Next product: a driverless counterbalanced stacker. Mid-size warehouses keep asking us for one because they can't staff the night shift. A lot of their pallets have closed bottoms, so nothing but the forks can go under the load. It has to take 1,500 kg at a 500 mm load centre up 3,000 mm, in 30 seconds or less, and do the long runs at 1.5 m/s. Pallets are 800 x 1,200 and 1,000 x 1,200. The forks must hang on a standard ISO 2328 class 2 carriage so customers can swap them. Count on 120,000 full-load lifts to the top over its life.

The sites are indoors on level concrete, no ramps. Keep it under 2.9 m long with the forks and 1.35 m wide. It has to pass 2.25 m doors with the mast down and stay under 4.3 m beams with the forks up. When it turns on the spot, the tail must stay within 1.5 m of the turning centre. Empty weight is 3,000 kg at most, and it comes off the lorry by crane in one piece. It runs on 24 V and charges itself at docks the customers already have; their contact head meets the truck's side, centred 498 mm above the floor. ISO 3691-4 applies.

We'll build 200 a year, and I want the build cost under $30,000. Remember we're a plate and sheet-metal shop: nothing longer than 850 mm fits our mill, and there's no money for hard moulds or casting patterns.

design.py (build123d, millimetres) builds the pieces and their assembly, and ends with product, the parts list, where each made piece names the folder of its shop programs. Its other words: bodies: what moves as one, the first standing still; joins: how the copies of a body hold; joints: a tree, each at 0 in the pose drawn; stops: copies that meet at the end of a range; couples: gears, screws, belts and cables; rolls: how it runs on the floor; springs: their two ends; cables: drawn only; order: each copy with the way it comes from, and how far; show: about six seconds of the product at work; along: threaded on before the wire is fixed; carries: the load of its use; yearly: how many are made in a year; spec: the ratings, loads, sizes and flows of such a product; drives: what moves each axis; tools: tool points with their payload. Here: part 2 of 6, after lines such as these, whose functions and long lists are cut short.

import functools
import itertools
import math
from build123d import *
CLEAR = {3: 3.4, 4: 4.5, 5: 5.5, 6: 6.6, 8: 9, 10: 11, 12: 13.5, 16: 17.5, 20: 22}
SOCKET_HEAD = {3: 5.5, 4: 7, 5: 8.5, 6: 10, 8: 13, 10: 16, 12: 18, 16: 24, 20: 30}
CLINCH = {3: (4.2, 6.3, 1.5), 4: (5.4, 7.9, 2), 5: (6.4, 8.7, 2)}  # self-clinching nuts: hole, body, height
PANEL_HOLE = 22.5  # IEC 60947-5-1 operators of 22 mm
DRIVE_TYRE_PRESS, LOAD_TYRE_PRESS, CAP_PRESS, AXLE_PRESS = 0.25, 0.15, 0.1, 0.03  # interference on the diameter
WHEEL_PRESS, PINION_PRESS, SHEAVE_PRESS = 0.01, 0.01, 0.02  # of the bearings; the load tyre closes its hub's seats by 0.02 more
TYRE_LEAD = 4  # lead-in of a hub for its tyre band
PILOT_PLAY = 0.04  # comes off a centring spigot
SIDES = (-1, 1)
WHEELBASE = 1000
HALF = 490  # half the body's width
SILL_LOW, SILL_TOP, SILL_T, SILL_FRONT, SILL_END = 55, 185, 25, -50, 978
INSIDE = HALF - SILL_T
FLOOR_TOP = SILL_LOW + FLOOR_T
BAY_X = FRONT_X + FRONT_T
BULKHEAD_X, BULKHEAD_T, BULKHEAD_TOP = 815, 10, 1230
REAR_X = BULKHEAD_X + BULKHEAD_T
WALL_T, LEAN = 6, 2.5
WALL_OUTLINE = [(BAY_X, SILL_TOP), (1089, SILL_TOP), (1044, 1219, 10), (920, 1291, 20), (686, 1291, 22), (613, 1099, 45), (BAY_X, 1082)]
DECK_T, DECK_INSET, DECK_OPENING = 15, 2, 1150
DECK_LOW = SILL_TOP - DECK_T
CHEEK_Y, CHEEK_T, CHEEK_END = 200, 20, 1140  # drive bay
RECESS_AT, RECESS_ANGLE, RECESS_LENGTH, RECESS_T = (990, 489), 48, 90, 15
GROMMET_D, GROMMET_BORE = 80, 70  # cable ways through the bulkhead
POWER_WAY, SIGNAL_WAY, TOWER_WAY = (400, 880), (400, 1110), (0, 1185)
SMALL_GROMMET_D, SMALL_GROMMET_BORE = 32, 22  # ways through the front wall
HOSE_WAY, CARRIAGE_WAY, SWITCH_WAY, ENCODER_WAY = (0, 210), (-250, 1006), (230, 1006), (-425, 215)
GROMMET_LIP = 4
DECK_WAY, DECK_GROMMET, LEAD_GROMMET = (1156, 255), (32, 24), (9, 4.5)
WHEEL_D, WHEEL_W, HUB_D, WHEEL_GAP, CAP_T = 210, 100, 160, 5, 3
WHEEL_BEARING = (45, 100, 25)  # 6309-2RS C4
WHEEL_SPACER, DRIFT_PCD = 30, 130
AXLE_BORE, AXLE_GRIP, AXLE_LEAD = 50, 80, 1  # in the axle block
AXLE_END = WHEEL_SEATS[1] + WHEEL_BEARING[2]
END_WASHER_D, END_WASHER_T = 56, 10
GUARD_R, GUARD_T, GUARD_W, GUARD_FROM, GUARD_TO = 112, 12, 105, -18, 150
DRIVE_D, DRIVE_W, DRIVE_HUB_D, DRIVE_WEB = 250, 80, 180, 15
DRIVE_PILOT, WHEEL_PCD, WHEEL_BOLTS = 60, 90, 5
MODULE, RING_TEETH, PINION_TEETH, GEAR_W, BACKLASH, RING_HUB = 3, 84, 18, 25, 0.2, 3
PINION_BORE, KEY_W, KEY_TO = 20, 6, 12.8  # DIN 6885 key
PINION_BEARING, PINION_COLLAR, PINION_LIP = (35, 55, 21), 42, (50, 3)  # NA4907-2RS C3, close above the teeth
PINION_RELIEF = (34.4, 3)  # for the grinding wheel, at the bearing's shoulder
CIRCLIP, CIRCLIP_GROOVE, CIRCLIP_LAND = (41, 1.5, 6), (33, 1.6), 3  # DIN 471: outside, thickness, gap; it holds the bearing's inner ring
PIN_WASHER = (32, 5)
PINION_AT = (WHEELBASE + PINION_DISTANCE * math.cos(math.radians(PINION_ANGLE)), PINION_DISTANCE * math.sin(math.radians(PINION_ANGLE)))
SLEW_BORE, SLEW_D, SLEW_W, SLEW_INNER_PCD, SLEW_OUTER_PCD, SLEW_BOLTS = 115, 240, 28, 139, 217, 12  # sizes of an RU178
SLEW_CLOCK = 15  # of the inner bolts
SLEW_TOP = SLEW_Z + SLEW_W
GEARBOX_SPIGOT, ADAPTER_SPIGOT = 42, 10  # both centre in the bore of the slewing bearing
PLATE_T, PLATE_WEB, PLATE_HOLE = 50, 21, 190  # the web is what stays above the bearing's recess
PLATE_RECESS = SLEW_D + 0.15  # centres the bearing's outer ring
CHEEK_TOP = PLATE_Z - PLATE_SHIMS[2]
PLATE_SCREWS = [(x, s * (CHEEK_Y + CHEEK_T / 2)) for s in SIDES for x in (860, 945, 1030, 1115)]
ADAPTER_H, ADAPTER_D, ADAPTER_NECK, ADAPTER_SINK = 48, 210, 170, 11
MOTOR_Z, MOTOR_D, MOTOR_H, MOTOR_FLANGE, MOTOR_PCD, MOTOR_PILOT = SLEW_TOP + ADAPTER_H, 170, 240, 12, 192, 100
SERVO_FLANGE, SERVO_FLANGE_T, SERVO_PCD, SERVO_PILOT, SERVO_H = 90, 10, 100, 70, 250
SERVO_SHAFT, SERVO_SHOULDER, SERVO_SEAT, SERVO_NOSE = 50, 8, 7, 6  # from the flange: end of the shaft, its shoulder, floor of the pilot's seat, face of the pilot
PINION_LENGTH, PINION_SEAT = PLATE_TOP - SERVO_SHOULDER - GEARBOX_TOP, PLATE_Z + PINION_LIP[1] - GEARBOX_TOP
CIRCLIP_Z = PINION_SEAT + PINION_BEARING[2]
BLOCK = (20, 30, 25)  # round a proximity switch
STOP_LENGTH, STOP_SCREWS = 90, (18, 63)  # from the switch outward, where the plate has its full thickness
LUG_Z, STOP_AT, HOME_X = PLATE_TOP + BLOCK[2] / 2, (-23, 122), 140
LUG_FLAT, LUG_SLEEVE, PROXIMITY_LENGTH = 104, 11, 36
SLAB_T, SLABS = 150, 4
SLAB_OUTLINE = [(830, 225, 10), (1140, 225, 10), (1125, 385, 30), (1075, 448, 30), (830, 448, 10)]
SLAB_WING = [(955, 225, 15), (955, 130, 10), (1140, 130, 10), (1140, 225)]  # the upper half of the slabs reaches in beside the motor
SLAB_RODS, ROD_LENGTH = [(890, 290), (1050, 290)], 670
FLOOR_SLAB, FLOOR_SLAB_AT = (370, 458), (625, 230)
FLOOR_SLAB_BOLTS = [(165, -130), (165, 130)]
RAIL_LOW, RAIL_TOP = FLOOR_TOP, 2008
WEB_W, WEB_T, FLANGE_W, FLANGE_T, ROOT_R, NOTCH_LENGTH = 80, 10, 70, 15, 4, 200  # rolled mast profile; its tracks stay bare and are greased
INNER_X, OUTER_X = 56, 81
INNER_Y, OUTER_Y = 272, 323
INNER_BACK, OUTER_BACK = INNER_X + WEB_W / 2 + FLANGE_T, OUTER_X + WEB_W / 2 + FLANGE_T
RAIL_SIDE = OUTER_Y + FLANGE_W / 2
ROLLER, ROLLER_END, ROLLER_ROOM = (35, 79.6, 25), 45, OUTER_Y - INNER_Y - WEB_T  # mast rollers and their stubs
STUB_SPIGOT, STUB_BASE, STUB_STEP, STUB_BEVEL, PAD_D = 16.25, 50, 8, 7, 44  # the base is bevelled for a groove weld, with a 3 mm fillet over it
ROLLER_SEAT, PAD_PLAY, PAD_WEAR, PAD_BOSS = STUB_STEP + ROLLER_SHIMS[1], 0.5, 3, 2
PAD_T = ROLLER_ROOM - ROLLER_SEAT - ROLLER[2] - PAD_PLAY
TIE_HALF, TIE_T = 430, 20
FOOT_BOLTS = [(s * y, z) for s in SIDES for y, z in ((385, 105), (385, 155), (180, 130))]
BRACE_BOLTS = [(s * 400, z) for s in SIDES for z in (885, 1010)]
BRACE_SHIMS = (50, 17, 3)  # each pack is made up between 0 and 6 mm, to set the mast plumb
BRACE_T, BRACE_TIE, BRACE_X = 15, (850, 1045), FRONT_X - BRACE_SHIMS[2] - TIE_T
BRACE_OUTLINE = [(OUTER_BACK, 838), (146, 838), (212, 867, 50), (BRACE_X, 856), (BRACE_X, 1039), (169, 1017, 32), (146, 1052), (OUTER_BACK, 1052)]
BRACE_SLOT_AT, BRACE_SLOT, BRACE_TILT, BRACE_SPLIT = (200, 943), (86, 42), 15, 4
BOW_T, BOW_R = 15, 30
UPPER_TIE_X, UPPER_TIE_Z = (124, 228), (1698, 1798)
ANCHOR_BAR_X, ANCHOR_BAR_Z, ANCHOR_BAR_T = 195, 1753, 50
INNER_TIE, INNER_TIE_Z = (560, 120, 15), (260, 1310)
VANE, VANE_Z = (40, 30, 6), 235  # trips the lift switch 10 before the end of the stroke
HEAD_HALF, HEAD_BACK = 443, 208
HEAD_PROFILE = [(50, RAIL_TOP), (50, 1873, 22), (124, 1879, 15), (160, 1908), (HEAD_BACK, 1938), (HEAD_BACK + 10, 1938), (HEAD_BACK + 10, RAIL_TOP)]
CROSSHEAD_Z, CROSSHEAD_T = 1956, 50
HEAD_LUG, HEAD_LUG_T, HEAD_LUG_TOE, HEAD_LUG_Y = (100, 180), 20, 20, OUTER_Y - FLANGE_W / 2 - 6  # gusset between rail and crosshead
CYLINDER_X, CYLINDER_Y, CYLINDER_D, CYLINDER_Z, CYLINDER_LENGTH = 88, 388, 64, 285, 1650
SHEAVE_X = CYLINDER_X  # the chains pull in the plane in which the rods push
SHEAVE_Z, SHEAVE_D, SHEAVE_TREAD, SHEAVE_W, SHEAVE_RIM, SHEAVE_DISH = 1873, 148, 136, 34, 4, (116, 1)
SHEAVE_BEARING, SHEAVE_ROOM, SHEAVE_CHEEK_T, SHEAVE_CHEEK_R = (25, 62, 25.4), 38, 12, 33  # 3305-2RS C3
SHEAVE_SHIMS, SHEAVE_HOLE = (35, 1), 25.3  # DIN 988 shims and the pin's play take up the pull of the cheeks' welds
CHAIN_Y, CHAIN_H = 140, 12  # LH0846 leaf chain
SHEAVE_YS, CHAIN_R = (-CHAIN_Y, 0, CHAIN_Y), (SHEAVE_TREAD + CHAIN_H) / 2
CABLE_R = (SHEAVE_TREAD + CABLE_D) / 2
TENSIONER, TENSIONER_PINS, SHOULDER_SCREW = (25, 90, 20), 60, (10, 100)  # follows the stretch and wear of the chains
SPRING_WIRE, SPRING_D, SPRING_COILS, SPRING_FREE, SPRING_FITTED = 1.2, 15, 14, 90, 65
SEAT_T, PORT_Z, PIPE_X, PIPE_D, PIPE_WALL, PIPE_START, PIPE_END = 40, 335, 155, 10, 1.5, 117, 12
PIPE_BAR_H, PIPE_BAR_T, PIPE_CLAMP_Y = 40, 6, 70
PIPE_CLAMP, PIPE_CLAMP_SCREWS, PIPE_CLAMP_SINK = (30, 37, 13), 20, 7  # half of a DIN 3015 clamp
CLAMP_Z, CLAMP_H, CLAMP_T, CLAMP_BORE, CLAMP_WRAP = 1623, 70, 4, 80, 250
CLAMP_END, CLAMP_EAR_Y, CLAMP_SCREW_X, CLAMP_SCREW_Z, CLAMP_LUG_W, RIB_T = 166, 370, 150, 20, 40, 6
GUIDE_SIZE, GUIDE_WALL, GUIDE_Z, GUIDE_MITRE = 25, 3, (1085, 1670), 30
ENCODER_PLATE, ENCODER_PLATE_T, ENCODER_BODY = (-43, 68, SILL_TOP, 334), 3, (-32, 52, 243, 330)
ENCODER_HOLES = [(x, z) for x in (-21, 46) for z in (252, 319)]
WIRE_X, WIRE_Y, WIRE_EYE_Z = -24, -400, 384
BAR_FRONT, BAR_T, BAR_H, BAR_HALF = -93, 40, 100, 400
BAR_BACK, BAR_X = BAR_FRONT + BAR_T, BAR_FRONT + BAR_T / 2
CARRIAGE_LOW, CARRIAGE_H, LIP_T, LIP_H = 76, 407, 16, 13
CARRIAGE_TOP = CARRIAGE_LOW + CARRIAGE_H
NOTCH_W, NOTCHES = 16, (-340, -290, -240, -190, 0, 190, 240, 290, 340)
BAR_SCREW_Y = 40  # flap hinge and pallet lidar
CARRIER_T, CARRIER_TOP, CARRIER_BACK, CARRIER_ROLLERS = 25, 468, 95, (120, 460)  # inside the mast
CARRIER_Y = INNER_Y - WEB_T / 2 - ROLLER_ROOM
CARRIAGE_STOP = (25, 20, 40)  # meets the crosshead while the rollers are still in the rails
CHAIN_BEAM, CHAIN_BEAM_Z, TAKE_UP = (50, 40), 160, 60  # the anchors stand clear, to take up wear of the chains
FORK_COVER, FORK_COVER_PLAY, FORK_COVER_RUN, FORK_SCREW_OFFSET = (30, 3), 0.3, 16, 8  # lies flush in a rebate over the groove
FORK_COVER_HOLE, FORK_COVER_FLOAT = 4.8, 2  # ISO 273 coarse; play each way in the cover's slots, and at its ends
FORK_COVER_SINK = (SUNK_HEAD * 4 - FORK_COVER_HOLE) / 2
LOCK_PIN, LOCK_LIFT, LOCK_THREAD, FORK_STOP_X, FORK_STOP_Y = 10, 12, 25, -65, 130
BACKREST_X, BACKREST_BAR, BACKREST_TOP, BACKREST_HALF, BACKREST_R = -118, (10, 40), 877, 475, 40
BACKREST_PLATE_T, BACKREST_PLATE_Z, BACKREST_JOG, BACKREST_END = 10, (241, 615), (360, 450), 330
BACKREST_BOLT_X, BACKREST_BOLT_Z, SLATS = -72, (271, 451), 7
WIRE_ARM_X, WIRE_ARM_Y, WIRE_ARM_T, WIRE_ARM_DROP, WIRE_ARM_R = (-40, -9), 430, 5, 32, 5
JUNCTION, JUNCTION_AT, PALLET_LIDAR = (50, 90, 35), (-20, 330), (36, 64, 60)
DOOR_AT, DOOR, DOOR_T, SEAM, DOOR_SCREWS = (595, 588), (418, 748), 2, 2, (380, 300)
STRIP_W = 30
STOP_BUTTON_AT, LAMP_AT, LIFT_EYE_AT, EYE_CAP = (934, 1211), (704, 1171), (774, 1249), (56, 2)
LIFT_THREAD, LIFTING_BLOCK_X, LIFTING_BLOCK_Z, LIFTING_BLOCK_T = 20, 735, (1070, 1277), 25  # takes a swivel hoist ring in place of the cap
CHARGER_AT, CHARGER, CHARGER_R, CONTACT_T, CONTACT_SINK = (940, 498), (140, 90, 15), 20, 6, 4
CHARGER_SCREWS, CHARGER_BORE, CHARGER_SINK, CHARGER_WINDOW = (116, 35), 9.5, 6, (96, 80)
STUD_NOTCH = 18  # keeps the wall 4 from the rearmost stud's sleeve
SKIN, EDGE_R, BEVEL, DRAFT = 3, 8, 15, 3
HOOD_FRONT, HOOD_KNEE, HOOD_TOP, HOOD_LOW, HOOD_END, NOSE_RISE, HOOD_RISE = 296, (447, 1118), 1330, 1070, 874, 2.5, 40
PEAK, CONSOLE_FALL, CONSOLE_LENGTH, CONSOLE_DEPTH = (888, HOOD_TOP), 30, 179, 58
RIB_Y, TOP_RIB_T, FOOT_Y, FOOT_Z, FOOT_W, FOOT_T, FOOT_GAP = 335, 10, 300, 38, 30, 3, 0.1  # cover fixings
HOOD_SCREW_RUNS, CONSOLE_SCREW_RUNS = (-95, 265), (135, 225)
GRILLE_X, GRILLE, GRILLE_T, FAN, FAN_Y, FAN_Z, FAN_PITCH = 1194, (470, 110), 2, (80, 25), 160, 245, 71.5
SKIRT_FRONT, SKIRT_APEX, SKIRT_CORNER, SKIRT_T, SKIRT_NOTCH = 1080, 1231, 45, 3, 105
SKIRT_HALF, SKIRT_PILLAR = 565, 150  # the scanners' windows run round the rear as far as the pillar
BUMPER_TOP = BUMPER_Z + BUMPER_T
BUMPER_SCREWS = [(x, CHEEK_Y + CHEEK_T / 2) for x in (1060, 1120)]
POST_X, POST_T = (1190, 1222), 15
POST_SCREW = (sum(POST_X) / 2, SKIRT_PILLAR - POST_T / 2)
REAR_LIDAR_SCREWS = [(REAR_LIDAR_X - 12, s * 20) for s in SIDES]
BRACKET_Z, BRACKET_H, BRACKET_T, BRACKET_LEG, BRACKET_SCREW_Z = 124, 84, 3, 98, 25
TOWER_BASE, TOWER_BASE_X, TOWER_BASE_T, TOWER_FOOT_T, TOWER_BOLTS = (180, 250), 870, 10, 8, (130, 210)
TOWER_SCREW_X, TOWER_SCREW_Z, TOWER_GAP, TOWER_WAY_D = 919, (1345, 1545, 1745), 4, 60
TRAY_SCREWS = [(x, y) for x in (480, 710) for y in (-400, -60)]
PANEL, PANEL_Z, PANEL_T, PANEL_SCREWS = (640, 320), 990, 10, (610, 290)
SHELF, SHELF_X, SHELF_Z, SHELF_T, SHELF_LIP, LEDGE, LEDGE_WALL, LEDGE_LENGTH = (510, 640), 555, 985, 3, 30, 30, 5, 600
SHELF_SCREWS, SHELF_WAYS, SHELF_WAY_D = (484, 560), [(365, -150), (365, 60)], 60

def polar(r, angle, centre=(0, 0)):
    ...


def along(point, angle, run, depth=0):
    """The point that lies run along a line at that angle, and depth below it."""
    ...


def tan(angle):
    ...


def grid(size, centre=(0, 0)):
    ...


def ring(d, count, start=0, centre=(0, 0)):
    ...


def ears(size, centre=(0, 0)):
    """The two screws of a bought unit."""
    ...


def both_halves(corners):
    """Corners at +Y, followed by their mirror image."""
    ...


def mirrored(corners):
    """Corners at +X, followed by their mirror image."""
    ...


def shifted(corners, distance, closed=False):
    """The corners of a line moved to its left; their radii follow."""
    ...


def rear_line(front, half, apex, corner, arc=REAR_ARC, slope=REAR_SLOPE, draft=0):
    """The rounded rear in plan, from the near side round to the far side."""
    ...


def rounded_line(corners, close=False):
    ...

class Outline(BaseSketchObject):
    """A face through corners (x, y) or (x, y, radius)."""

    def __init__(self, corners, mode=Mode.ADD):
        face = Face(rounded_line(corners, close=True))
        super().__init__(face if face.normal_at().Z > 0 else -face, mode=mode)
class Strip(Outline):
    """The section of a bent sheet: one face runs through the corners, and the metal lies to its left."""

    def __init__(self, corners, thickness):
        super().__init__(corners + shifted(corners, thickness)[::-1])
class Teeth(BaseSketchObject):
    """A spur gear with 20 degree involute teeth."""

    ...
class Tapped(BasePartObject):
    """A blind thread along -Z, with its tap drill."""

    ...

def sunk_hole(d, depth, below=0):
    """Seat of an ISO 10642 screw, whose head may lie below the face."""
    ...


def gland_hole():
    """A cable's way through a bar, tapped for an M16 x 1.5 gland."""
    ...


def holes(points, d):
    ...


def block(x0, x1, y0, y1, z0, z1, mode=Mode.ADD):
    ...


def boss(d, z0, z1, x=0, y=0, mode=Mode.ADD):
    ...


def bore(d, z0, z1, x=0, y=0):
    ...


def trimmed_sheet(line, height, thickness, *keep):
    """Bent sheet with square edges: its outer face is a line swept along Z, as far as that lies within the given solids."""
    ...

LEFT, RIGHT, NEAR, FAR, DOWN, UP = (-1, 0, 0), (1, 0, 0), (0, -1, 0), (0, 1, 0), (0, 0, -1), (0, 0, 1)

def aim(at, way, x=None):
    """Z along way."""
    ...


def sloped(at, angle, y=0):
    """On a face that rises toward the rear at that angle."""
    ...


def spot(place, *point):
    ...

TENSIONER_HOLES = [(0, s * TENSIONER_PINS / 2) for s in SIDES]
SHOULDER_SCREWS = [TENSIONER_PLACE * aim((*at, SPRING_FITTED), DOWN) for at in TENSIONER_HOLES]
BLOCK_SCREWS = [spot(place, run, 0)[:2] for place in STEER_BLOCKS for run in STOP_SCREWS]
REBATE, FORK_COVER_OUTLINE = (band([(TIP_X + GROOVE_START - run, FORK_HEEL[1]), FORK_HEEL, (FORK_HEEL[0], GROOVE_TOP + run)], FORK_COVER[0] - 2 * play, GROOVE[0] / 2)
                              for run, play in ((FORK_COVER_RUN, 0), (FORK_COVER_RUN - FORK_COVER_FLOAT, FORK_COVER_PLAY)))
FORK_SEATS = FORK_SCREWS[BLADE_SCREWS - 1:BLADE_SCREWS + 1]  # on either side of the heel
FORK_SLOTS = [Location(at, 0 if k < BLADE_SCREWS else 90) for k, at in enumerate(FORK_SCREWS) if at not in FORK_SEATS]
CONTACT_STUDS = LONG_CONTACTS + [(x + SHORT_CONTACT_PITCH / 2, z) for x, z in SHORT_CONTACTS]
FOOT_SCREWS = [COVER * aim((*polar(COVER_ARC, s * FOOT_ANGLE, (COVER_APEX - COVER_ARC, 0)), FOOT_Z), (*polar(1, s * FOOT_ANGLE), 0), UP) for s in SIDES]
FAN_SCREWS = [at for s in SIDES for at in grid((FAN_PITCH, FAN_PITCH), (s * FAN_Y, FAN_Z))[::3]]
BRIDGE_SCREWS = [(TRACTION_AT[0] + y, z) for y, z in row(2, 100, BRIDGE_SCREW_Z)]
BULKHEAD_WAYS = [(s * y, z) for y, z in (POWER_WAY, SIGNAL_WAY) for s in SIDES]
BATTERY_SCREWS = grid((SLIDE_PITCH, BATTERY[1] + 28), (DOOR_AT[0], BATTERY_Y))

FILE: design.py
def make_bulkhead():
    with BuildPart() as p:
        with BuildSketch():
            Outline(mirrored([(INSIDE, SILL_LOW), (INSIDE, SILL_TOP), (HALF - WALL_T, SILL_TOP), (HALF - WALL_T, BULKHEAD_TOP)]))
            holes(BULKHEAD_WAYS, GROMMET_D)
            holes([TOWER_WAY], SMALL_GROMMET_D)
            holes(grid(PANEL_SCREWS, (0, PANEL_Z)) + BRIDGE_SCREWS, 6)
        extrude(amount=BULKHEAD_T)
    return p.part


def make_side_wall(charging=False):
    with BuildPart() as p:
        with BuildSketch():
            Outline(WALL_OUTLINE)
            with Locations(DOOR_AT):
                RectangleRounded(*DOOR, 4, mode=Mode.SUBTRACT)
            holes([STOP_BUTTON_AT, LAMP_AT], PANEL_HOLE)
            holes([LIFT_EYE_AT], CLEAR[LIFT_THREAD])
            if charging:
                with Locations(CHARGER_AT):
                    RectangleRounded(*CHARGER_WINDOW, 8, mode=Mode.SUBTRACT)
                    holes(CONTACT_STUDS[-1:], STUD_NOTCH)
                holes(grid(CHARGER_SCREWS, CHARGER_AT), 5)
        extrude(amount=WALL_T)
    return p.part


def make_charging_wall():
    return make_side_wall(charging=True)


def make_lifting_block():
    """Lies in the corner between side wall and bulkhead, and is welded to both."""
    low, top = LIFTING_BLOCK_Z
    with BuildPart() as p:
        with BuildSketch():
            Outline([(LIFTING_BLOCK_X, low, 20), (BULKHEAD_X, low), (BULKHEAD_X, top, 10), (LIFTING_BLOCK_X, top, 20)])
            holes([LIFT_EYE_AT], LIFT_THREAD)
        extrude(amount=LIFTING_BLOCK_T)
    return p.part


def make_door_strip():
    with BuildPart() as p:
        with BuildSketch():
            with Locations(((DOOR[0] - STRIP_W) / 2, 0)):
                Rectangle(STRIP_W, DOOR[1] - 10)
            holes([(DOOR_SCREWS[0] / 2, k * DOOR_SCREWS[1]) for k in (-1, 0, 1)], 6)
        extrude(amount=WALL_T / 2, both=True)
    return p.part


def make_cheek():
    with BuildPart() as p:
        with BuildSketch():
            Outline([(REAR_X, BUMPER_TOP), (CHEEK_END, BUMPER_TOP), (CHEEK_END, CHEEK_TOP), (REAR_X, CHEEK_TOP)])
        extrude(amount=CHEEK_T)
        with Locations(*[aim((x, BUMPER_TOP, CHEEK_T / 2), NEAR) for x, _ in BUMPER_SCREWS]):
            Tapped(8, 16)
        with Locations(*[aim((x, CHEEK_TOP, CHEEK_T / 2), FAR) for x, y in PLATE_SCREWS if y > 0]):
            Tapped(10, 24)
    return p.part


def skirt_line(front):
    return rear_line(front, SKIRT_HALF, SKIRT_APEX, SKIRT_CORNER)


def make_deck():
    """Flares out behind the sills to roof the scanners."""
    bay, flank = CHEEK_Y + CHEEK_T, HALF - DECK_INSET
    near, *rear, far = shifted(skirt_line(SKIRT_FRONT - 15), DECK_INSET)
    with BuildPart() as p:
        with BuildSketch():
            Outline([(*near, 30), *rear, (*far, 30)] + both_halves([(SILL_END, flank), (SILL_END, INSIDE), (REAR_X, INSIDE), (REAR_X, bay), (DECK_OPENING, bay, 8)]))
            holes([(x, s * y) for x, y in SLAB_RODS for s in SIDES], CLEAR[20])
            holes([(DECK_WAY[0], s * DECK_WAY[1]) for s in SIDES], DECK_GROMMET[0])
            holes(REAR_LIDAR_SCREWS, CLEAR[4])
        extrude(amount=DECK_T)
    return p.part


def make_recess_plate():
    low, high = BUMPER_TOP - BRACKET_Z, DECK_LOW - BRACKET_Z
    with BuildPart() as p:
        with BuildSketch():
            Outline(both_halves([(low, RECESS_LENGTH / 2), (high, RECESS_LENGTH / 2)]))
            holes([(s * BRACKET_SCREW_Z, 0) for s in SIDES], 6)
        extrude(amount=-RECESS_T)
        with Locations(aim((low, 0, -RECESS_T / 2), LEFT)):
            Tapped(8, 16)
    return p.part


def make_bumper_post():
    with BuildPart() as p:
        block(*POST_X, BUMPER_TOP, DECK_LOW, 0, POST_T)
        with Locations(aim((POST_SCREW[0], BUMPER_TOP, POST_T / 2), NEAR)):
            Tapped(8, 16)
    return p.part


def drive_plate_blank():
    with BuildPart() as p:
        with BuildSketch():
            Outline(both_halves([(REAR_X + 2, CHEEK_Y + CHEEK_T, 10), (DECK_OPENING, CHEEK_Y + CHEEK_T, 10)]))
            holes([(WHEELBASE, 0)], PLATE_HOLE)
        extrude(amount=PLATE_T)
    return p.part


def make_drive_plate():
    """Bolted in, with its stop blocks screwed on, so that no weld pulls the milled seats of the slewing bearing, the pinion's bearing and the servo."""
    centre, seat = (WHEELBASE, 0), PINION_BEARING[1] - PINION_PRESS
    with BuildPart() as p:
        add(drive_plate_blank())
        bore(PLATE_RECESS, 0, PLATE_T - PLATE_WEB, *centre)
        bore(PINION_LIP[0], 0, PLATE_T, *PINION_AT)
        bore(seat, PINION_LIP[1], PLATE_T, *PINION_AT)
        bore(SERVO_PILOT, PLATE_T - SERVO_SEAT, PLATE_T, *PINION_AT)
        rims = lambda d: p.edges().filter_by(GeomType.CIRCLE).filter_by(lambda e: abs(2 * e.radius - d) < 0.01).group_by(Axis.Z)
        chamfer(rims(PLATE_RECESS)[0] + rims(seat)[-1] + rims(SERVO_PILOT)[-1], 0.5)
        with Locations(*[(*at, PLATE_T) for at in ring(SERVO_PCD, 4, 0, PINION_AT)]):
            Tapped(6, 18)
        with Locations(*[(*at, PLATE_T) for at in BLOCK_SCREWS]):
            Tapped(10, 19)
        with Locations(*PLATE_SCREWS):
            Hole(CLEAR[10] / 2)
        with Locations(*[(*at, PLATE_T) for at in ring(SLEW_OUTER_PCD, SLEW_BOLTS, centre=centre)]):
            sunk_hole(8, PLATE_WEB)
    return p.part


def make_stop_block():
    with BuildPart() as p:
        with Locations(((STOP_LENGTH - BLOCK[1]) / 2, 0)):
            Box(STOP_LENGTH, BLOCK[2], BLOCK[0])
        Hole(12 / 2)
        with Locations(*[aim((run, 0, 0), FAR) for run in STOP_SCREWS]):
            Hole(CLEAR[10] / 2)
    return p.part


def make_switch_block():
    with BuildPart() as p:
        Box(BLOCK[1], BLOCK[2], BLOCK[0])
        Hole(12 / 2)
    return p.part


def make_stub_axle():
    """Pressed into its block up to its collar, and held from inside by a washer and a screw; it can be pressed out again."""
    seat, shank, inner, outer = WHEEL_BEARING[0] / 2, (AXLE_BORE + AXLE_PRESS) / 2, 0.5 - AXLE_GRIP, AXLE_END - 0.3
    with BuildPart() as p:
        with BuildSketch(Plane.XZ):
            Outline([(0, inner), (shank - 1, inner), (shank, inner + 3), (shank, 0), (END_WASHER_D / 2, 0), (END_WASHER_D / 2, WHEEL_GAP),
                     (seat, WHEEL_GAP), (seat, outer - 1), (seat - 1, outer), (0, outer)])
        revolve(axis=Axis.Z)
        with Locations(aim((0, 0, inner), DOWN), aim((0, 0, outer), UP)):
            Tapped(12, 24)
    return p.part


def make_wheel_guard():
    lead_in = GUARD_T + 2
    with BuildPart() as p:
        with BuildSketch():
            with BuildLine():
                CenterArc((0, 0), GUARD_R, GUARD_FROM, GUARD_TO - GUARD_FROM)
                CenterArc((0, 0), GUARD_R + GUARD_T, GUARD_FROM, GUARD_TO - GUARD_FROM)
                Line(polar(GUARD_R, GUARD_TO), polar(GUARD_R + GUARD_T, GUARD_TO))
                Polyline([along((0, 0), GUARD_FROM, r, run) for r, run in ((GUARD_R, 0), (GUARD_R, lead_in), (GUARD_R + GUARD_T, lead_in), (GUARD_R + GUARD_T, 0))])
            make_face()
        extrude(amount=GUARD_W, dir=UP)
    return p.part


def make_encoder_plate():
    front, back, low, top = ENCODER_PLATE
    face = -INSIDE - ENCODER_PLATE_T
    with BuildPart() as p:
        with BuildSketch(Plane.XY.offset(low)):
            Strip([(front - 3, face + 30), (front - 3, face, 2 * ENCODER_PLATE_T), (back, face)], ENCODER_PLATE_T)
        extrude(amount=top - low)
        with Locations(*[aim((x, face, z), NEAR) for x, z in ENCODER_HOLES]):
            sunk_hole(3, ENCODER_PLATE_T)
    return p.part


def make_top_rib():
    """Carries the hood, the console and the top of the rear cover."""
    hood = lambda run: along(HOOD_KNEE, HOOD_RISE, HOOD_SCREW_RUNS[1] + run, SKIN)
    slope = lambda run: along(PEAK, -CONSOLE_FALL, run, SKIN)
    first, second = CONSOLE_SCREW_RUNS
    top, notch, low = slope(first - 20)[1], 1162, 1130
    with BuildPart() as p:
        with BuildSketch():
            Outline([hood(-20), (hood(-20)[0], BULKHEAD_TOP, 10), (REAR_X, BULKHEAD_TOP), (REAR_X, notch), (1000, low, 30), (slope(second + 15)[0], low, 10),
                     slope(second + 15), slope(second - 18), (slope(second - 18)[0], notch, 8), (slope(first + 20)[0], notch, 8), slope(first + 20), slope(first - 20),
                     (REAR_X, top, 30), hood(20)])
        extrude(amount=TOP_RIB_T / 2, both=True)
        with Locations(aim((*hood(0), 0), (*polar(1, 90 + HOOD_RISE), 0), UP), *[aim((*slope(run), 0), (*polar(1, 90 - CONSOLE_FALL), 0), UP) for run in CONSOLE_SCREW_RUNS]):
            Tapped(5, 12)
    return p.part


def make_hood_bracket():
    nose = lambda run: along(HOOD_KNEE, NOSE_RISE, HOOD_SCREW_RUNS[0] + run, SKIN)
    with BuildPart() as p:
        with BuildSketch():
            Outline([(BAY_X, HOOD_LOW - 45), (nose(15)[0], HOOD_LOW - 45, 25), nose(15), nose(-15), (nose(-15)[0], HOOD_LOW - 10, 8), (BAY_X, HOOD_LOW - 10)])
        extrude(amount=TOP_RIB_T / 2, both=True)
        with Locations(aim((*nose(0), 0), (*polar(1, 90 + NOSE_RISE), 0), UP)):
            Tapped(5, 12)
    return p.part

def cover_foot_place(screw):
    """Under the screw, on the deck, with X pointing out through the cover."""
    seat, out = spot(screw, 0, 0, -SKIN - FOOT_GAP), screw.z_axis.direction
    return aim((*seat[:2], SILL_TOP), UP, (out.X, out.Y, 0))


def make_cover_foot():
    seat = (0, spot(FOOT_SCREWS[1], 0, 0, -SKIN - FOOT_GAP)[2] - SILL_TOP)
    lean = math.degrees(math.asin(FOOT_SCREWS[1].z_axis.direction.Z))
    with BuildPart() as p:
        with BuildSketch(Plane.XZ):
            Strip([(-35, 0), (seat[1] * tan(lean), 0, 2 * FOOT_T), polar(14, 90 + lean, seat)], FOOT_T)
        extrude(amount=FOOT_W / 2, both=True)
        with Locations(sloped(seat, lean - 90)):
            Hole(CLINCH[5][0] / 2, FOOT_T + 1)
    return p.part


def make_grille():
    with BuildPart() as p:
        with BuildSketch():
            with Locations((0, SILL_TOP + GRILLE[1] / 2)):
                Rectangle(*GRILLE)
            with Locations((0, FAN_Z)), GridLocations(14, 0, 15, 1):
                SlotOverall(64, 6, rotation=90, mode=Mode.SUBTRACT)
            with Locations(*[(s * FAN_Y, FAN_Z) for s in SIDES]), GridLocations(11, 0, 6, 1):
                SlotOverall(56, 6, rotation=90, mode=Mode.SUBTRACT)
            holes(FAN_SCREWS, CLEAR[4])
        extrude(amount=GRILLE_T)
    return p.part


def make_tower_base():
    with BuildPart() as p:
        with BuildSketch():
            RectangleRounded(*TOWER_BASE, 10)
            holes([(0, 0)], TOWER_WAY_D)
            holes(grid(TOWER_BOLTS), 8)
        extrude(amount=TOWER_BASE_T)
    return p.part


def make_ledge():
    with BuildPart() as p:
        with BuildSketch():
            Outline([(0, 0), (LEDGE, 0), (LEDGE, LEDGE_WALL), (LEDGE_WALL, LEDGE_WALL), (LEDGE_WALL, LEDGE), (0, LEDGE)])
        extrude(amount=LEDGE_LENGTH / 2, both=True)
        with Locations(*[aim((SHELF_X - SHELF_SCREWS[0] / 2 - BAY_X, 0, s * SHELF_SCREWS[1] / 2), NEAR) for s in SIDES]):
            Hole(5 / 2)
    return p.part


def weight_slab(outline):
    with BuildPart() as p:
        with BuildSketch():
            Outline(outline)
            holes(SLAB_RODS, CLEAR[20])
        extrude(amount=SLAB_T)
    return p.part


def make_rear_weight():
    return weight_slab(SLAB_OUTLINE)


def make_upper_weight():
    return weight_slab(SLAB_OUTLINE[:1] + SLAB_WING + SLAB_OUTLINE[2:])


def make_floor_weight():
    here = lambda points: [(x - FLOOR_SLAB_AT[0], y - math.copysign(FLOOR_SLAB_AT[1], y), SLAB_T) for x, y in points]
    with BuildPart() as p:
        with BuildSketch():
            RectangleRounded(*FLOOR_SLAB, 15)
            holes(FLOOR_SLAB_BOLTS, CLEAR[20])
        extrude(amount=SLAB_T)
        with Locations(*here(TRAY_SCREWS)):
            Tapped(4, 14)
        with Locations(*here(BATTERY_SCREWS)):
            Tapped(8, 18)
    return p.part


# ---- Load wheels

def make_wheel_hub():
    outside, seat, width = (HUB_D + LOAD_TYRE_PRESS) / 2, (WHEEL_BEARING[1] - WHEEL_PRESS) / 2, WHEEL_W - CAP_T
    first, second = WHEEL_BEARING[2], WHEEL_BEARING[2] + WHEEL_SPACER
    with BuildPart() as p:
        with BuildSketch(Plane.XZ):
            Outline([(seat + 1, 0), (outside - 1, 0), (outside, TYRE_LEAD), (outside, width - 1), (outside - 1, width), (seat + 1, width), (seat, width - 1),
                     (seat, second), (seat - 5, second), (seat - 5, first), (seat, first), (seat, 1)])
        revolve(axis=Axis.Z)
        with Locations(*ring(DRIFT_PCD, 2, 60)):
            Hole(CLEAR[10] / 2)  # to drive the cap off from under the sill
    return p.part


def make_hub_cap():
    spigot = (WHEEL_BEARING[1] - WHEEL_PRESS + CAP_PRESS) / 2
    with BuildPart() as p:
        with BuildSketch(Plane.XZ):
            Outline([(0, -6), (spigot - 0.5, -6), (spigot, -5.5), (spigot, 0), (HUB_D / 2 - 0.5, 0), (HUB_D / 2 - 0.5, CAP_T - 0.5), (HUB_D / 2 - 1, CAP_T), (0, CAP_T)])
        revolve(axis=Axis.Z)
    return p.part


def spacer(inside, outside, length):
    with BuildPart() as p:
        boss(outside, 0, length)
        Hole(inside / 2)
        chamfer(p.edges().filter_by(GeomType.CIRCLE), 0.5)
    return p.part


def make_wheel_spacer():
    return spacer(WHEEL_BEARING[0] + 0.4, END_WASHER_D, WHEEL_SPACER)


def end_washer(d, thickness, screw):
    with BuildPart() as p:
        boss(d, 0, thickness)
        chamfer(p.edges().filter_by(GeomType.CIRCLE).sort_by(Axis.Z)[-1], 1)
        with Locations((0, 0, thickness)):
            sunk_hole(screw, thickness)
    return p.part


def make_axle_washer():
    return end_washer(END_WASHER_D, END_WASHER_T, 12)


# ---- Drive and steering

def make_drive_hub():
    outside, room, face = (DRIVE_HUB_D + DRIVE_TYRE_PRESS) / 2, DRIVE_HUB_D / 2 - 15, DRIVE_W / 2
    with BuildPart() as p:
        with BuildSketch(Plane.XZ):
            Outline([(room + 2, -face), (outside - 1, -face), (outside, 1 - face), (outside, face - TYRE_LEAD), (outside - 1, face), (DRIVE_PILOT / 2 + 1, face), (DRIVE_PILOT / 2, face - 1),
                     (DRIVE_PILOT / 2, face - DRIVE_WEB), (room - 5, face - DRIVE_WEB), (room, face - DRIVE_WEB - 5), (room, 2 - face)])
        revolve(axis=Axis.Z)
        with Locations(*ring(WHEEL_PCD, WHEEL_BOLTS)):
            Hole(CLEAR[12] / 2)
    return p.part


def ring_gear_blank():
    tip, seat, hub = MODULE * (RING_TEETH + 2) / 2, SLEW_BORE / 2, ADAPTER_NECK / 2
    with BuildPart() as p:
        with BuildSketch(Plane.XZ):
            Outline([(seat + 0.5, 0), (tip, 0), (tip, GEAR_W), (hub, GEAR_W), (hub, GEAR_W + RING_HUB), (seat + 0.5, GEAR_W + RING_HUB), (seat, GEAR_W + RING_HUB - 0.5), (seat, 0.5)])
        revolve(axis=Axis.Z)
    return p.part


def make_ring_gear():
    with BuildPart() as p:
        with BuildSketch():
            Teeth(RING_TEETH)
            holes(ring(SLEW_INNER_PCD, SLEW_BOLTS, SLEW_CLOCK), CLEAR[8])
        extrude(amount=GEAR_W + RING_HUB)
        add(ring_gear_blank(), mode=Mode.INTERSECT)
    return p.part


def pinion_blank(stock=0):
    """The long hub carries the bearing, and reaches up to the gearhead's shaft; stock is left on the bearing's seat for grinding."""
    hole, tip, collar = PINION_BORE / 2, MODULE * (PINION_TEETH + 2) / 2, PINION_COLLAR / 2
    seat, seat_end = (PINION_BEARING[0] + PINION_PRESS) / 2 + stock, CIRCLIP_Z + CIRCLIP_GROOVE[1] + CIRCLIP_LAND
    neck = PINION_BEARING[0] / 2 - 1
    with BuildPart() as p:
        with BuildSketch(Plane.XZ):
            Outline([(hole + 0.5, 0), (tip, 0), (tip, GEAR_W), (collar, GEAR_W), (collar, PINION_SEAT), (seat, PINION_SEAT), (seat, seat_end), (neck, seat_end + 2),
                     (neck, PINION_LENGTH), (hole + 0.5, PINION_LENGTH), (hole, PINION_LENGTH - 0.5), (hole, 0.5)])
        revolve(axis=Axis.Z)
    return p.part


def make_pinion():
    with BuildPart() as p:
        with BuildSketch():
            Teeth(PINION_TEETH)
            Rectangle(KEY_TO, KEY_W, align=(Align.MIN, Align.CENTER), mode=Mode.SUBTRACT)
        extrude(amount=PINION_LENGTH)
        add(pinion_blank(), mode=Mode.INTERSECT)
        with Locations((0, 0, PINION_SEAT)):
            add(tube(PINION_RELIEF[0], PINION_COLLAR - 1, PINION_RELIEF[1]), mode=Mode.SUBTRACT)
        with Locations((0, 0, CIRCLIP_Z)):
            add(tube(CIRCLIP_GROOVE[0], PINION_COLLAR, CIRCLIP_GROOVE[1]), mode=Mode.SUBTRACT)
    return p.part


def make_bearing_spacer():
    """Under the servo's pilot it keeps the outer ring of the pinion's bearing on its lip."""
    return spacer(PINION_LIP[0], PINION_BEARING[1] - 0.2, PLATE_T - SERVO_NOSE - PINION_LIP[1] - PINION_BEARING[2] - 0.2)


def make_end_washer():
    return end_washer(*PIN_WASHER, 6)


def make_motor_adapter():
    neck, rim, seat, shoulder = ADAPTER_NECK / 2, ADAPTER_D / 2, MOTOR_PILOT / 2, PLATE_WEB + 2
    spigot, end = (SLEW_BORE - PILOT_PLAY) / 2, -ADAPTER_SPIGOT
    with BuildPart() as p:
        with BuildSketch(Plane.XZ):
            Outline([(seat + 1, end), (spigot - 1, end), (spigot, end + 1), (spigot, 0), (neck - 1, 0), (neck, 1), (neck, shoulder), (rim - 1, shoulder), (rim, shoulder + 1),
                     (rim, ADAPTER_H - 1), (rim - 1, ADAPTER_H), (seat + 1, ADAPTER_H), (seat, ADAPTER_H - 1), (seat, end + 1)])
        revolve(axis=Axis.Z)
        with Locations(*[(*at, ADAPTER_H) for at in ring(SLEW_INNER_PCD, SLEW_BOLTS, SLEW_CLOCK)]):
            CounterBoreHole(CLEAR[8] / 2, 7.5, ADAPTER_SINK)
        with Locations(*ring(MOTOR_PCD, 4, 45)):
            Hole(8 / 2)
        block(LUG_FLAT, rim + 1, -rim, rim, shoulder, ADAPTER_H, Mode.SUBTRACT)
        with Locations(aim((LUG_FLAT, 0, LUG_Z - SLEW_TOP), RIGHT)):
            Tapped(12, 17)  # stop lug
    return p.part


def make_lug_sleeve():
    """Sets the stop lug out, in front of the limit switches."""
    return spacer(12.5, SOCKET_HEAD[12], LUG_SLEEVE)


# ---- Mast

def make_roller_stub():
    """The spigot only places it; the weld in the bevel of its base carries the roller."""
    spigot, base, seat, end = STUB_SPIGOT / 2 - 0.15, STUB_BASE / 2, ROLLER[0] / 2, STUB_STEP + ROLLER[2] - PAD_BOSS - 0.2
    with BuildPart() as p:
        with BuildSketch(Plane.XZ):
            Outline([(0, -WEB_T), (spigot - 1, -WEB_T), (spigot, 1 - WEB_T), (spigot, 0), (base - STUB_BEVEL, 0), (base, STUB_BEVEL), (base, STUB_STEP),
                     (seat, STUB_STEP), (seat, end - 1), (seat - 1, end), (0, end)])
        revolve(axis=Axis.Z)
        with Locations((0, 0, end)):
            Tapped(6, 16)
    return p.part


def make_thrust_pad():
    """Its boss centres it in the roller, and lets the screw's head lie below the depth of wear."""
    with BuildPart() as p:
        boss(PAD_D, 0, PAD_T)
        boss(ROLLER[0] - 0.1, -PAD_BOSS, 0)
        rims = p.edges().filter_by(GeomType.CIRCLE).sort_by(Axis.Z)
        chamfer([rims[0], rims[-1]], 0.5)
        with Locations((0, 0, PAD_T)):
            sunk_hole(6, PAD_T + PAD_BOSS, PAD_WEAR)
    return p.part


def make_foot_tie():
    with BuildPart() as p:
        with BuildSketch():
            with Locations((0, (FLOOR_TOP + SILL_TOP) / 2)):
                RectangleRounded(2 * TIE_HALF, SILL_TOP - FLOOR_TOP, 10)
            holes(FOOT_BOLTS, 16)
        extrude(amount=TIE_T)
    return p.part


def make_brace_tie():
    with BuildPart() as p:
        with BuildSketch():
            with Locations((0, sum(BRACE_TIE) / 2)):
                RectangleRounded(2 * TIE_HALF, BRACE_TIE[1] - BRACE_TIE[0], 10)
            holes(BRACE_BOLTS, 16)
            holes([CARRIAGE_WAY, SWITCH_WAY], SMALL_GROMMET_D + 3 * GROMMET_LIP)
        extrude(amount=TIE_T)
    return p.part


def make_brace_shim():
    size, slot, thickness = BRACE_SHIMS
    with BuildPart() as p:
        with BuildSketch():
            RectangleRounded(size, size, 3)
            with Locations((0, -size / 2)):
                SlotCenterToCenter(size, slot, rotation=90, mode=Mode.SUBTRACT)
        extrude(amount=thickness)
    return p.part


def brace(half):
    with BuildSketch() as both:
        Outline(BRACE_OUTLINE)
        with Locations(BRACE_SLOT_AT):
            SlotOverall(*BRACE_SLOT, rotation=BRACE_TILT, mode=Mode.SUBTRACT)
            Rectangle(200, BRACE_SPLIT, rotation=BRACE_TILT, mode=Mode.SUBTRACT)
    with BuildPart() as p:
        extrude(both.faces().sort_by(Axis.Y)[half], amount=BRACE_T, dir=UP)
    return p.part


def make_lower_brace():
    return brace(0)


def make_upper_brace():
    return brace(1)


def bow(front, back, half):
    """The outer face of a tie that is bent round the back of the mast."""
    return both_halves([(front, -half), (back, -half, BOW_R + BOW_T)])


def make_upper_tie():
    with BuildPart() as p:
        with BuildSketch():
            Strip(bow(*UPPER_TIE_X, RAIL_SIDE + BOW_T), BOW_T)
        extrude(amount=UPPER_TIE_Z[1] - UPPER_TIE_Z[0])
    return p.part


def make_anchor_bar():
    with BuildPart() as p:
        with BuildSketch():
            Outline(both_halves([(OUTER_BACK, RAIL_SIDE - 10), (ANCHOR_BAR_X, RAIL_SIDE - 10, 20)]))
            holes([(SHEAVE_X + CHAIN_R, y) for y in (-CHAIN_Y, CHAIN_Y)], CLEAR[16])
            holes([(SHEAVE_X + CABLE_R, 0)], CLEAR[10])
        extrude(amount=ANCHOR_BAR_T)
        with Locations(*[Pos(0, 0, -ANCHOR_BAR_Z) * place for place in SHOULDER_SCREWS]):
            Tapped(8, 16)
    return p.part


def make_tensioner():
    """Grips the carriage cable in a gland, and slides on two shoulder screws."""
    with BuildPart() as p:
        Box(*TENSIONER, align=(Align.CENTER, Align.CENTER, Align.MAX))
        gland_hole()
        with Locations(*TENSIONER_HOLES):
            Hole(SHOULDER_SCREW[0] / 2 + 0.25)
    return p.part


def make_cable_spring():
    return tube(SPRING_D - 2 * SPRING_WIRE, SPRING_D, SPRING_FITTED)


def make_cylinder_seat():
    web, edge, half = OUTER_Y + WEB_T / 2, RAIL_SIDE + 5, CYLINDER_D / 2 - 2
    with BuildPart() as p:
        with BuildSketch():
            Outline([(OUTER_X - WEB_W / 2, web, ROOT_R + 2), (OUTER_X + WEB_W / 2, web, ROOT_R + 2), (OUTER_X + WEB_W / 2, CYLINDER_Y + half, 25),
                     (CYLINDER_X - half, CYLINDER_Y + half, 25), (CYLINDER_X - half, edge, 8), (OUTER_X - WEB_W / 2, edge)])
            holes([(CYLINDER_X, CYLINDER_Y)], CLEAR[12])
        extrude(amount=SEAT_T)
    return p.part


def make_clamp_lug():
    with BuildPart() as p:
        block(OUTER_BACK, CLAMP_END, CLAMP_EAR_Y - CLAMP_LUG_W, CLAMP_EAR_Y, -CLAMP_H / 2, CLAMP_H / 2)
        with Locations(*[aim((CLAMP_SCREW_X, CLAMP_EAR_Y, s * CLAMP_SCREW_Z), FAR) for s in SIDES]):
            Tapped(8, 18)
    return p.part


def make_cylinder_clamp():
    centre, inner = (CYLINDER_X, CYLINDER_Y), CLAMP_BORE / 2
    with BuildPart() as p:
        with BuildSketch():
            with Locations(centre):
                Circle(inner + CLAMP_T)
                Circle(inner, mode=Mode.SUBTRACT)
            Outline([centre, polar(2 * inner, CLAMP_WRAP, centre), polar(3 * inner, -45, centre), polar(2 * inner, 0, centre)], mode=Mode.SUBTRACT)
            Strip([polar(inner, 0, centre), (CYLINDER_X + inner, CLAMP_EAR_Y, 2 * CLAMP_T + 1), (CLAMP_END, CLAMP_EAR_Y)], CLAMP_T)
        extrude(amount=CLAMP_H / 2, both=True)
        with Locations(*[aim((CLAMP_SCREW_X, CLAMP_EAR_Y, s * CLAMP_SCREW_Z), FAR) for s in SIDES]):
            Hole(CLEAR[8] / 2, CLAMP_T + 1)
    return p.part


def make_clamp_rib():
    centre, outer, ear = (CYLINDER_X, CYLINDER_Y), CLAMP_BORE / 2 + CLAMP_T, CLAMP_EAR_Y + CLAMP_T
    with BuildPart() as p:
        with BuildSketch():
            Outline([(CYLINDER_X + outer, ear + 6), (CYLINDER_X + outer + 6, ear), (CLAMP_END - 8, ear), (CLAMP_END - 8, ear + 10), polar(outer + 6, 60, centre), centre, polar(outer, 0, centre)])
            holes([centre], 2 * outer)
        extrude(amount=RIB_T / 2, both=True)
    return p.part


def make_cable_guide():
    half, length = GUIDE_SIZE / 2, (GUIDE_Z[1] - GUIDE_Z[0]) / 2
    with BuildPart() as p:
        with BuildSketch():
            Rectangle(GUIDE_SIZE, GUIDE_SIZE, align=(Align.CENTER, Align.MIN))
            with Locations((0, GUIDE_WALL)):
                Rectangle(GUIDE_SIZE - 2 * GUIDE_WALL, GUIDE_SIZE, align=(Align.CENTER, Align.MIN), mode=Mode.SUBTRACT)
        extrude(amount=length + half, both=True)
        with BuildSketch(Plane.XZ):
            Outline(both_halves([(x, length - x * tan(GUIDE_MITRE)) for x in (-half, half)]))
        extrude(amount=GUIDE_SIZE, both=True, mode=Mode.INTERSECT)
    return p.part


def make_inner_tie():
    with BuildPart() as p:
        with BuildSketch():
            RectangleRounded(*INNER_TIE[:2], 10)
        extrude(amount=INNER_TIE[2])
    return p.part


def make_lift_vane():
    with BuildPart() as p:
        with BuildSketch():
            RectangleRounded(*VANE[:2], 3)
        extrude(amount=VANE[2])
    return p.part


def make_head_lug():
    """Runs out on the middle of the rail's flange."""
    width, high = HEAD_LUG
    with BuildPart() as p:
        with BuildSketch():
            Outline([(0, 0), (-width, 0), (-width, -HEAD_LUG_TOE, 10), (-HEAD_LUG_TOE, -high, 8), (0, -high, 8)])
        extrude(amount=HEAD_LUG_T / 2, both=True)
    return p.part


def make_mast_head():
    with BuildPart() as profile:
        with BuildSketch(Plane.XZ):
            Outline(HEAD_PROFILE)
        extrude(amount=HALF, both=True)
    with BuildPart() as p:
        add(trimmed_sheet(rounded_line(bow(0, HEAD_BACK, HEAD_HALF)), RAIL_TOP + 10, BOW_T, profile.part))
    return p.part


def make_crosshead():
    """Welded to the backs of the inner rails and to their lugs; it reaches round the outer rails to the rods."""
    side_y, back = HEAD_HALF - BOW_T, HEAD_BACK - BOW_T
    nose, outer = SHEAVE_X - SHEAVE_CHEEK_R - 5, OUTER_BACK + 5
    tongue, rail = CARRIER_Y - CARRIER_T - 5, OUTER_Y - FLANGE_W / 2 - 5
    with BuildPart() as p:
        with BuildSketch():
            Outline(both_halves([(nose, tongue, 8), (INNER_BACK, tongue, 15), (INNER_BACK, rail), (outer, rail, 10), (outer, RAIL_SIDE + 5, 10),
                                 (CYLINDER_X - 30, RAIL_SIDE + 5, 8), (CYLINDER_X - 30, side_y), (back, side_y, BOW_R + 2)]))
        extrude(amount=CROSSHEAD_T)
        with Locations(*[(CYLINDER_X, s * CYLINDER_Y, CROSSHEAD_T) for s in SIDES]):
            sunk_hole(12, CROSSHEAD_T)
    return p.part


def make_sheave_cheek():
    with BuildPart() as p:
        with BuildSketch():
            Circle(SHEAVE_CHEEK_R)
            Rectangle(2 * SHEAVE_CHEEK_R, CROSSHEAD_Z - SHEAVE_Z, align=(Align.CENTER, Align.MIN))
            holes([(0, 0)], SHEAVE_HOLE)
        extrude(amount=SHEAVE_CHEEK_T / 2, both=True)
    return p.part


def sheave_blank(stock=0):
    """Stock is left in the bearing's seat for grinding."""
    rim, seat, half = SHEAVE_D / 2, (SHEAVE_BEARING[1] - SHEAVE_PRESS) / 2, SHEAVE_W / 2
    shoulder, dish, web = -SHEAVE_BEARING[2] / 2, SHEAVE_DISH[0] / 2, half - SHEAVE_DISH[1]
    with BuildPart() as p:
        with BuildSketch(Plane.XZ):
            Outline([(seat - 3, -web), (dish - 1, -web), (dish, -half), (rim - 1, -half), (rim, 1 - half), (rim, half - 1), (rim - 1, half), (dish, half), (dish - 1, web),
                     (seat + 1, web), (seat - stock, web - 1 - stock), (seat - stock, shoulder), (seat - 3, shoulder)])
        revolve(axis=Axis.Z)
    return p.part


def make_sheave():
    """The tread is induction-hardened under the chain's plates."""
    with BuildPart() as p:
        add(sheave_blank())
        with Locations((0, 0, SHEAVE_RIM - SHEAVE_W / 2)):
            add(tube(SHEAVE_TREAD, SHEAVE_D + 2, SHEAVE_W - 2 * SHEAVE_RIM), mode=Mode.SUBTRACT)
    return p.part


def make_sheave_pin():
    shank, end = SHEAVE_BEARING[0] / 2 - 0.02, SHEAVE_ROOM / 2 + SHEAVE_CHEEK_T
    with BuildPart() as p:
        with BuildSketch(Plane.XZ):
            Outline([(0, -end - 4), (16, -end - 4), (17, -end - 3), (17, -end), (shank, -end), (shank, end - 1.2), (shank - 1, end - 0.2), (0, end - 0.2)])
        revolve(axis=Axis.Z)
        with Locations((0, 0, end - 0.2)):
            Tapped(6, 14)
    return p.part


def make_sheave_spacer():
    return spacer(SHEAVE_BEARING[0] + 0.2, 34, (SHEAVE_ROOM - SHEAVE_BEARING[2]) / 2 - SHEAVE_SHIMS[1])


def make_pipe_bar():
    half = PIPE_BAR_H / 2
    with BuildPart() as p:
        with BuildSketch():
            Outline(mirrored([(RAIL_SIDE - 10, -half, 5), (RAIL_SIDE - 10, half, 5), (30, half), (15, 0, 8)]))
            holes(grid((2 * PIPE_CLAMP_Y, PIPE_CLAMP_SCREWS)), 6)
        extrude(amount=PIPE_BAR_T)
    return p.part


def make_oil_pipe():
    return tube(PIPE_D - 2 * PIPE_WALL, PIPE_D, CYLINDER_Y - 2 * PIPE_END)


# ---- Carriage

def make_fork_bar():
    """Drawn along Z, with the lip at +Y and the front face at -X."""
    with BuildPart() as p:
        with BuildSketch():
            Outline([(-BAR_T / 2, -BAR_H), (BAR_T / 2, -BAR_H), (BAR_T / 2, -LIP_H), (LIP_T - BAR_T / 2, -LIP_H), (LIP_T - BAR_T / 2, 0), (-BAR_T / 2, 0)])
        extrude(amount=BAR_HALF, both=True)
        with Locations(*[(0, 0, y) for y in NOTCHES]):
            Box(BAR_T, 2 * LIP_H, NOTCH_W, mode=Mode.SUBTRACT)
        with Locations(*[aim((BACKREST_BOLT_X - BAR_X, BACKREST_BOLT_Z[1] - CARRIAGE_TOP, s * BAR_HALF), (0, 0, s)) for s in SIDES]):
            Tapped(12, 24)
        with Locations(*[aim((0, -BAR_H, s * BAR_SCREW_Y), NEAR) for s in SIDES]):
            Tapped(5, 12)
        with Locations(*[aim((FORK_STOP_X - BAR_X, -LIP_H, s * FORK_STOP_Y), FAR) for s in SIDES]):
            Tapped(8, 15)
    return p.part


def make_carriage_post():
    with BuildPart() as p:
        block(BAR_FRONT, BAR_BACK, -BAR_T / 2, BAR_T / 2, CARRIAGE_LOW + BAR_H, CARRIAGE_TOP - BAR_H)
        with Locations(aim((BACKREST_BOLT_X, 0, BACKREST_BOLT_Z[0]), FAR)):
            Hole(12 / 2)
    return p.part


def make_roller_carrier():
    crown = CARRIER_ROLLERS[1] + 35
    with BuildPart() as p:
        with BuildSketch():
            Outline([(BAR_BACK, CARRIAGE_LOW + LIP_H), (CARRIER_BACK, CARRIAGE_LOW + LIP_H, 30), (CARRIER_BACK, crown, 30), (INNER_X - 30, crown, 15),
                     (INNER_X - 45, CARRIER_TOP, 10), (BAR_BACK, CARRIER_TOP, 10)])
            holes([(INNER_X, z) for z in CARRIER_ROLLERS], STUB_SPIGOT)
            holes(ears(JUNCTION, JUNCTION_AT), 4)
        extrude(amount=CARRIER_T)
    return p.part


def make_carriage_stop():
    with BuildPart() as p:
        Box(*CARRIAGE_STOP, align=(Align.MAX, Align.CENTER, Align.MAX))
    return p.part


def make_chain_beam():
    with BuildPart() as p:
        Box(*CHAIN_BEAM, 2 * (CARRIER_Y - CARRIER_T))
        with Locations(*[aim((0, 0, s * CHAIN_Y), FAR) for s in SIDES]):
            Hole(CLEAR[16] / 2)
        with Locations(aim((0, CHAIN_BEAM[1] / 2, 0), FAR)):
            gland_hole()
    return p.part


def make_wire_arm():
    with BuildPart() as p:
        with BuildSketch():
            Strip([(-CARRIER_Y, CARRIER_TOP), (-WIRE_ARM_Y, CARRIER_TOP, 2 * WIRE_ARM_T + 1), (-WIRE_ARM_Y, CARRIER_TOP - WIRE_ARM_DROP)], WIRE_ARM_T)
        extrude(amount=WIRE_ARM_X[1] - WIRE_ARM_X[0])
        fillet(p.edges().filter_by(Axis.X).group_by(Axis.Y)[0], WIRE_ARM_R)
        with BuildSketch(Plane((-WIRE_ARM_Y, CARRIER_TOP - WIRE_ARM_DROP + 8, (WIRE_ARM_X[1] - WIRE_ARM_X[0]) / 2), UP, RIGHT)):
            SlotOverall(21, 5)
        extrude(amount=WIRE_ARM_T, mode=Mode.SUBTRACT)
        with Locations(aim((WIRE_Y, CARRIER_TOP, WIRE_X - WIRE_ARM_X[0]), FAR)):
            Hole(CLEAR[5] / 2, WIRE_ARM_T + 1)  # for the eye of the draw wire
    return p.part


def make_arm_rib():
    under, end = CARRIER_TOP - WIRE_ARM_T, WIRE_Y + 15
    with BuildPart() as p:
        with BuildSketch():
            Outline([(-CARRIER_Y, under), (end, under), (end, under - 6), (-CARRIER_Y, CARRIER_TOP - WIRE_ARM_DROP)])
        extrude(amount=WIRE_ARM_T / 2, both=True)
    return p.part

def make_backrest_plate():
    low, top = BACKREST_PLATE_Z
    with BuildPart() as p:
        with BuildSketch():
            Outline([(BACKREST_X, low, 15), (BAR_BACK - 1, low, 10), (BAR_BACK - 1, CARRIER_TOP), (BACKREST_X + BACKREST_BAR[1], top), (BACKREST_X, top)])
            holes([(BACKREST_BOLT_X, z) for z in BACKREST_BOLT_Z], CLEAR[12])
        extrude(amount=BACKREST_PLATE_T)
    return p.part


HOOP_LEG = [(BAR_HALF + BACKREST_PLATE_T + BACKREST_BAR[0] / 2, BACKREST_END), (BAR_HALF + BACKREST_PLATE_T + BACKREST_BAR[0] / 2, BACKREST_JOG[0], BACKREST_R),
            (BACKREST_HALF - BACKREST_BAR[0] / 2, BACKREST_JOG[1], BACKREST_R), (BACKREST_HALF - BACKREST_BAR[0] / 2, BACKREST_TOP - BACKREST_BAR[0] / 2, BACKREST_R)]
HOOP = mirrored(HOOP_LEG)


def make_backrest_hoop():
    with BuildPart() as p:
        with BuildSketch():
            Strip(shifted(HOOP, -BACKREST_BAR[0] / 2), BACKREST_BAR[0])
        extrude(amount=BACKREST_BAR[1] / 2, both=True)
    return p.part


def flat_bar(length):
    with BuildPart() as p:
        with BuildSketch():
            Rectangle(BACKREST_BAR[1], BACKREST_BAR[0])
        extrude(amount=length)
    return p.part


def make_backrest_rail():
    return flat_bar(2 * (BACKREST_HALF - BACKREST_BAR[0]))


def make_backrest_slat():
    return flat_bar(BACKREST_TOP - BACKREST_PLATE_Z[1] - 2 * BACKREST_BAR[0])


def fork_cover_blank(s):
    """Two round holes at the heel locate it; the other screws lie in slots along blade and shank."""
    with BuildPart() as p:
        with BuildSketch():
            Outline(FORK_COVER_OUTLINE)
            holes(FORK_SEATS, FORK_COVER_HOLE)
            with Locations(*FORK_SLOTS):
                SlotCenterToCenter(2 * FORK_COVER_FLOAT, FORK_COVER_HOLE, mode=Mode.SUBTRACT)
        extrude(amount=FORK_COVER[1], dir=(0, 0, -s))
    return p.part


def fork_cover(s):
    """Its ISO 10642 screws are sunk in the face toward s in Z."""
    with BuildPart() as p:
        add(fork_cover_blank(s))
        face = p.faces().sort_by(Axis((0, 0, 0), (0, 0, s)))[-1]
        chamfer(face.inner_wires().edges(), FORK_COVER_SINK)
    return p.part


def make_near_fork_cover():
    return fork_cover(-1)
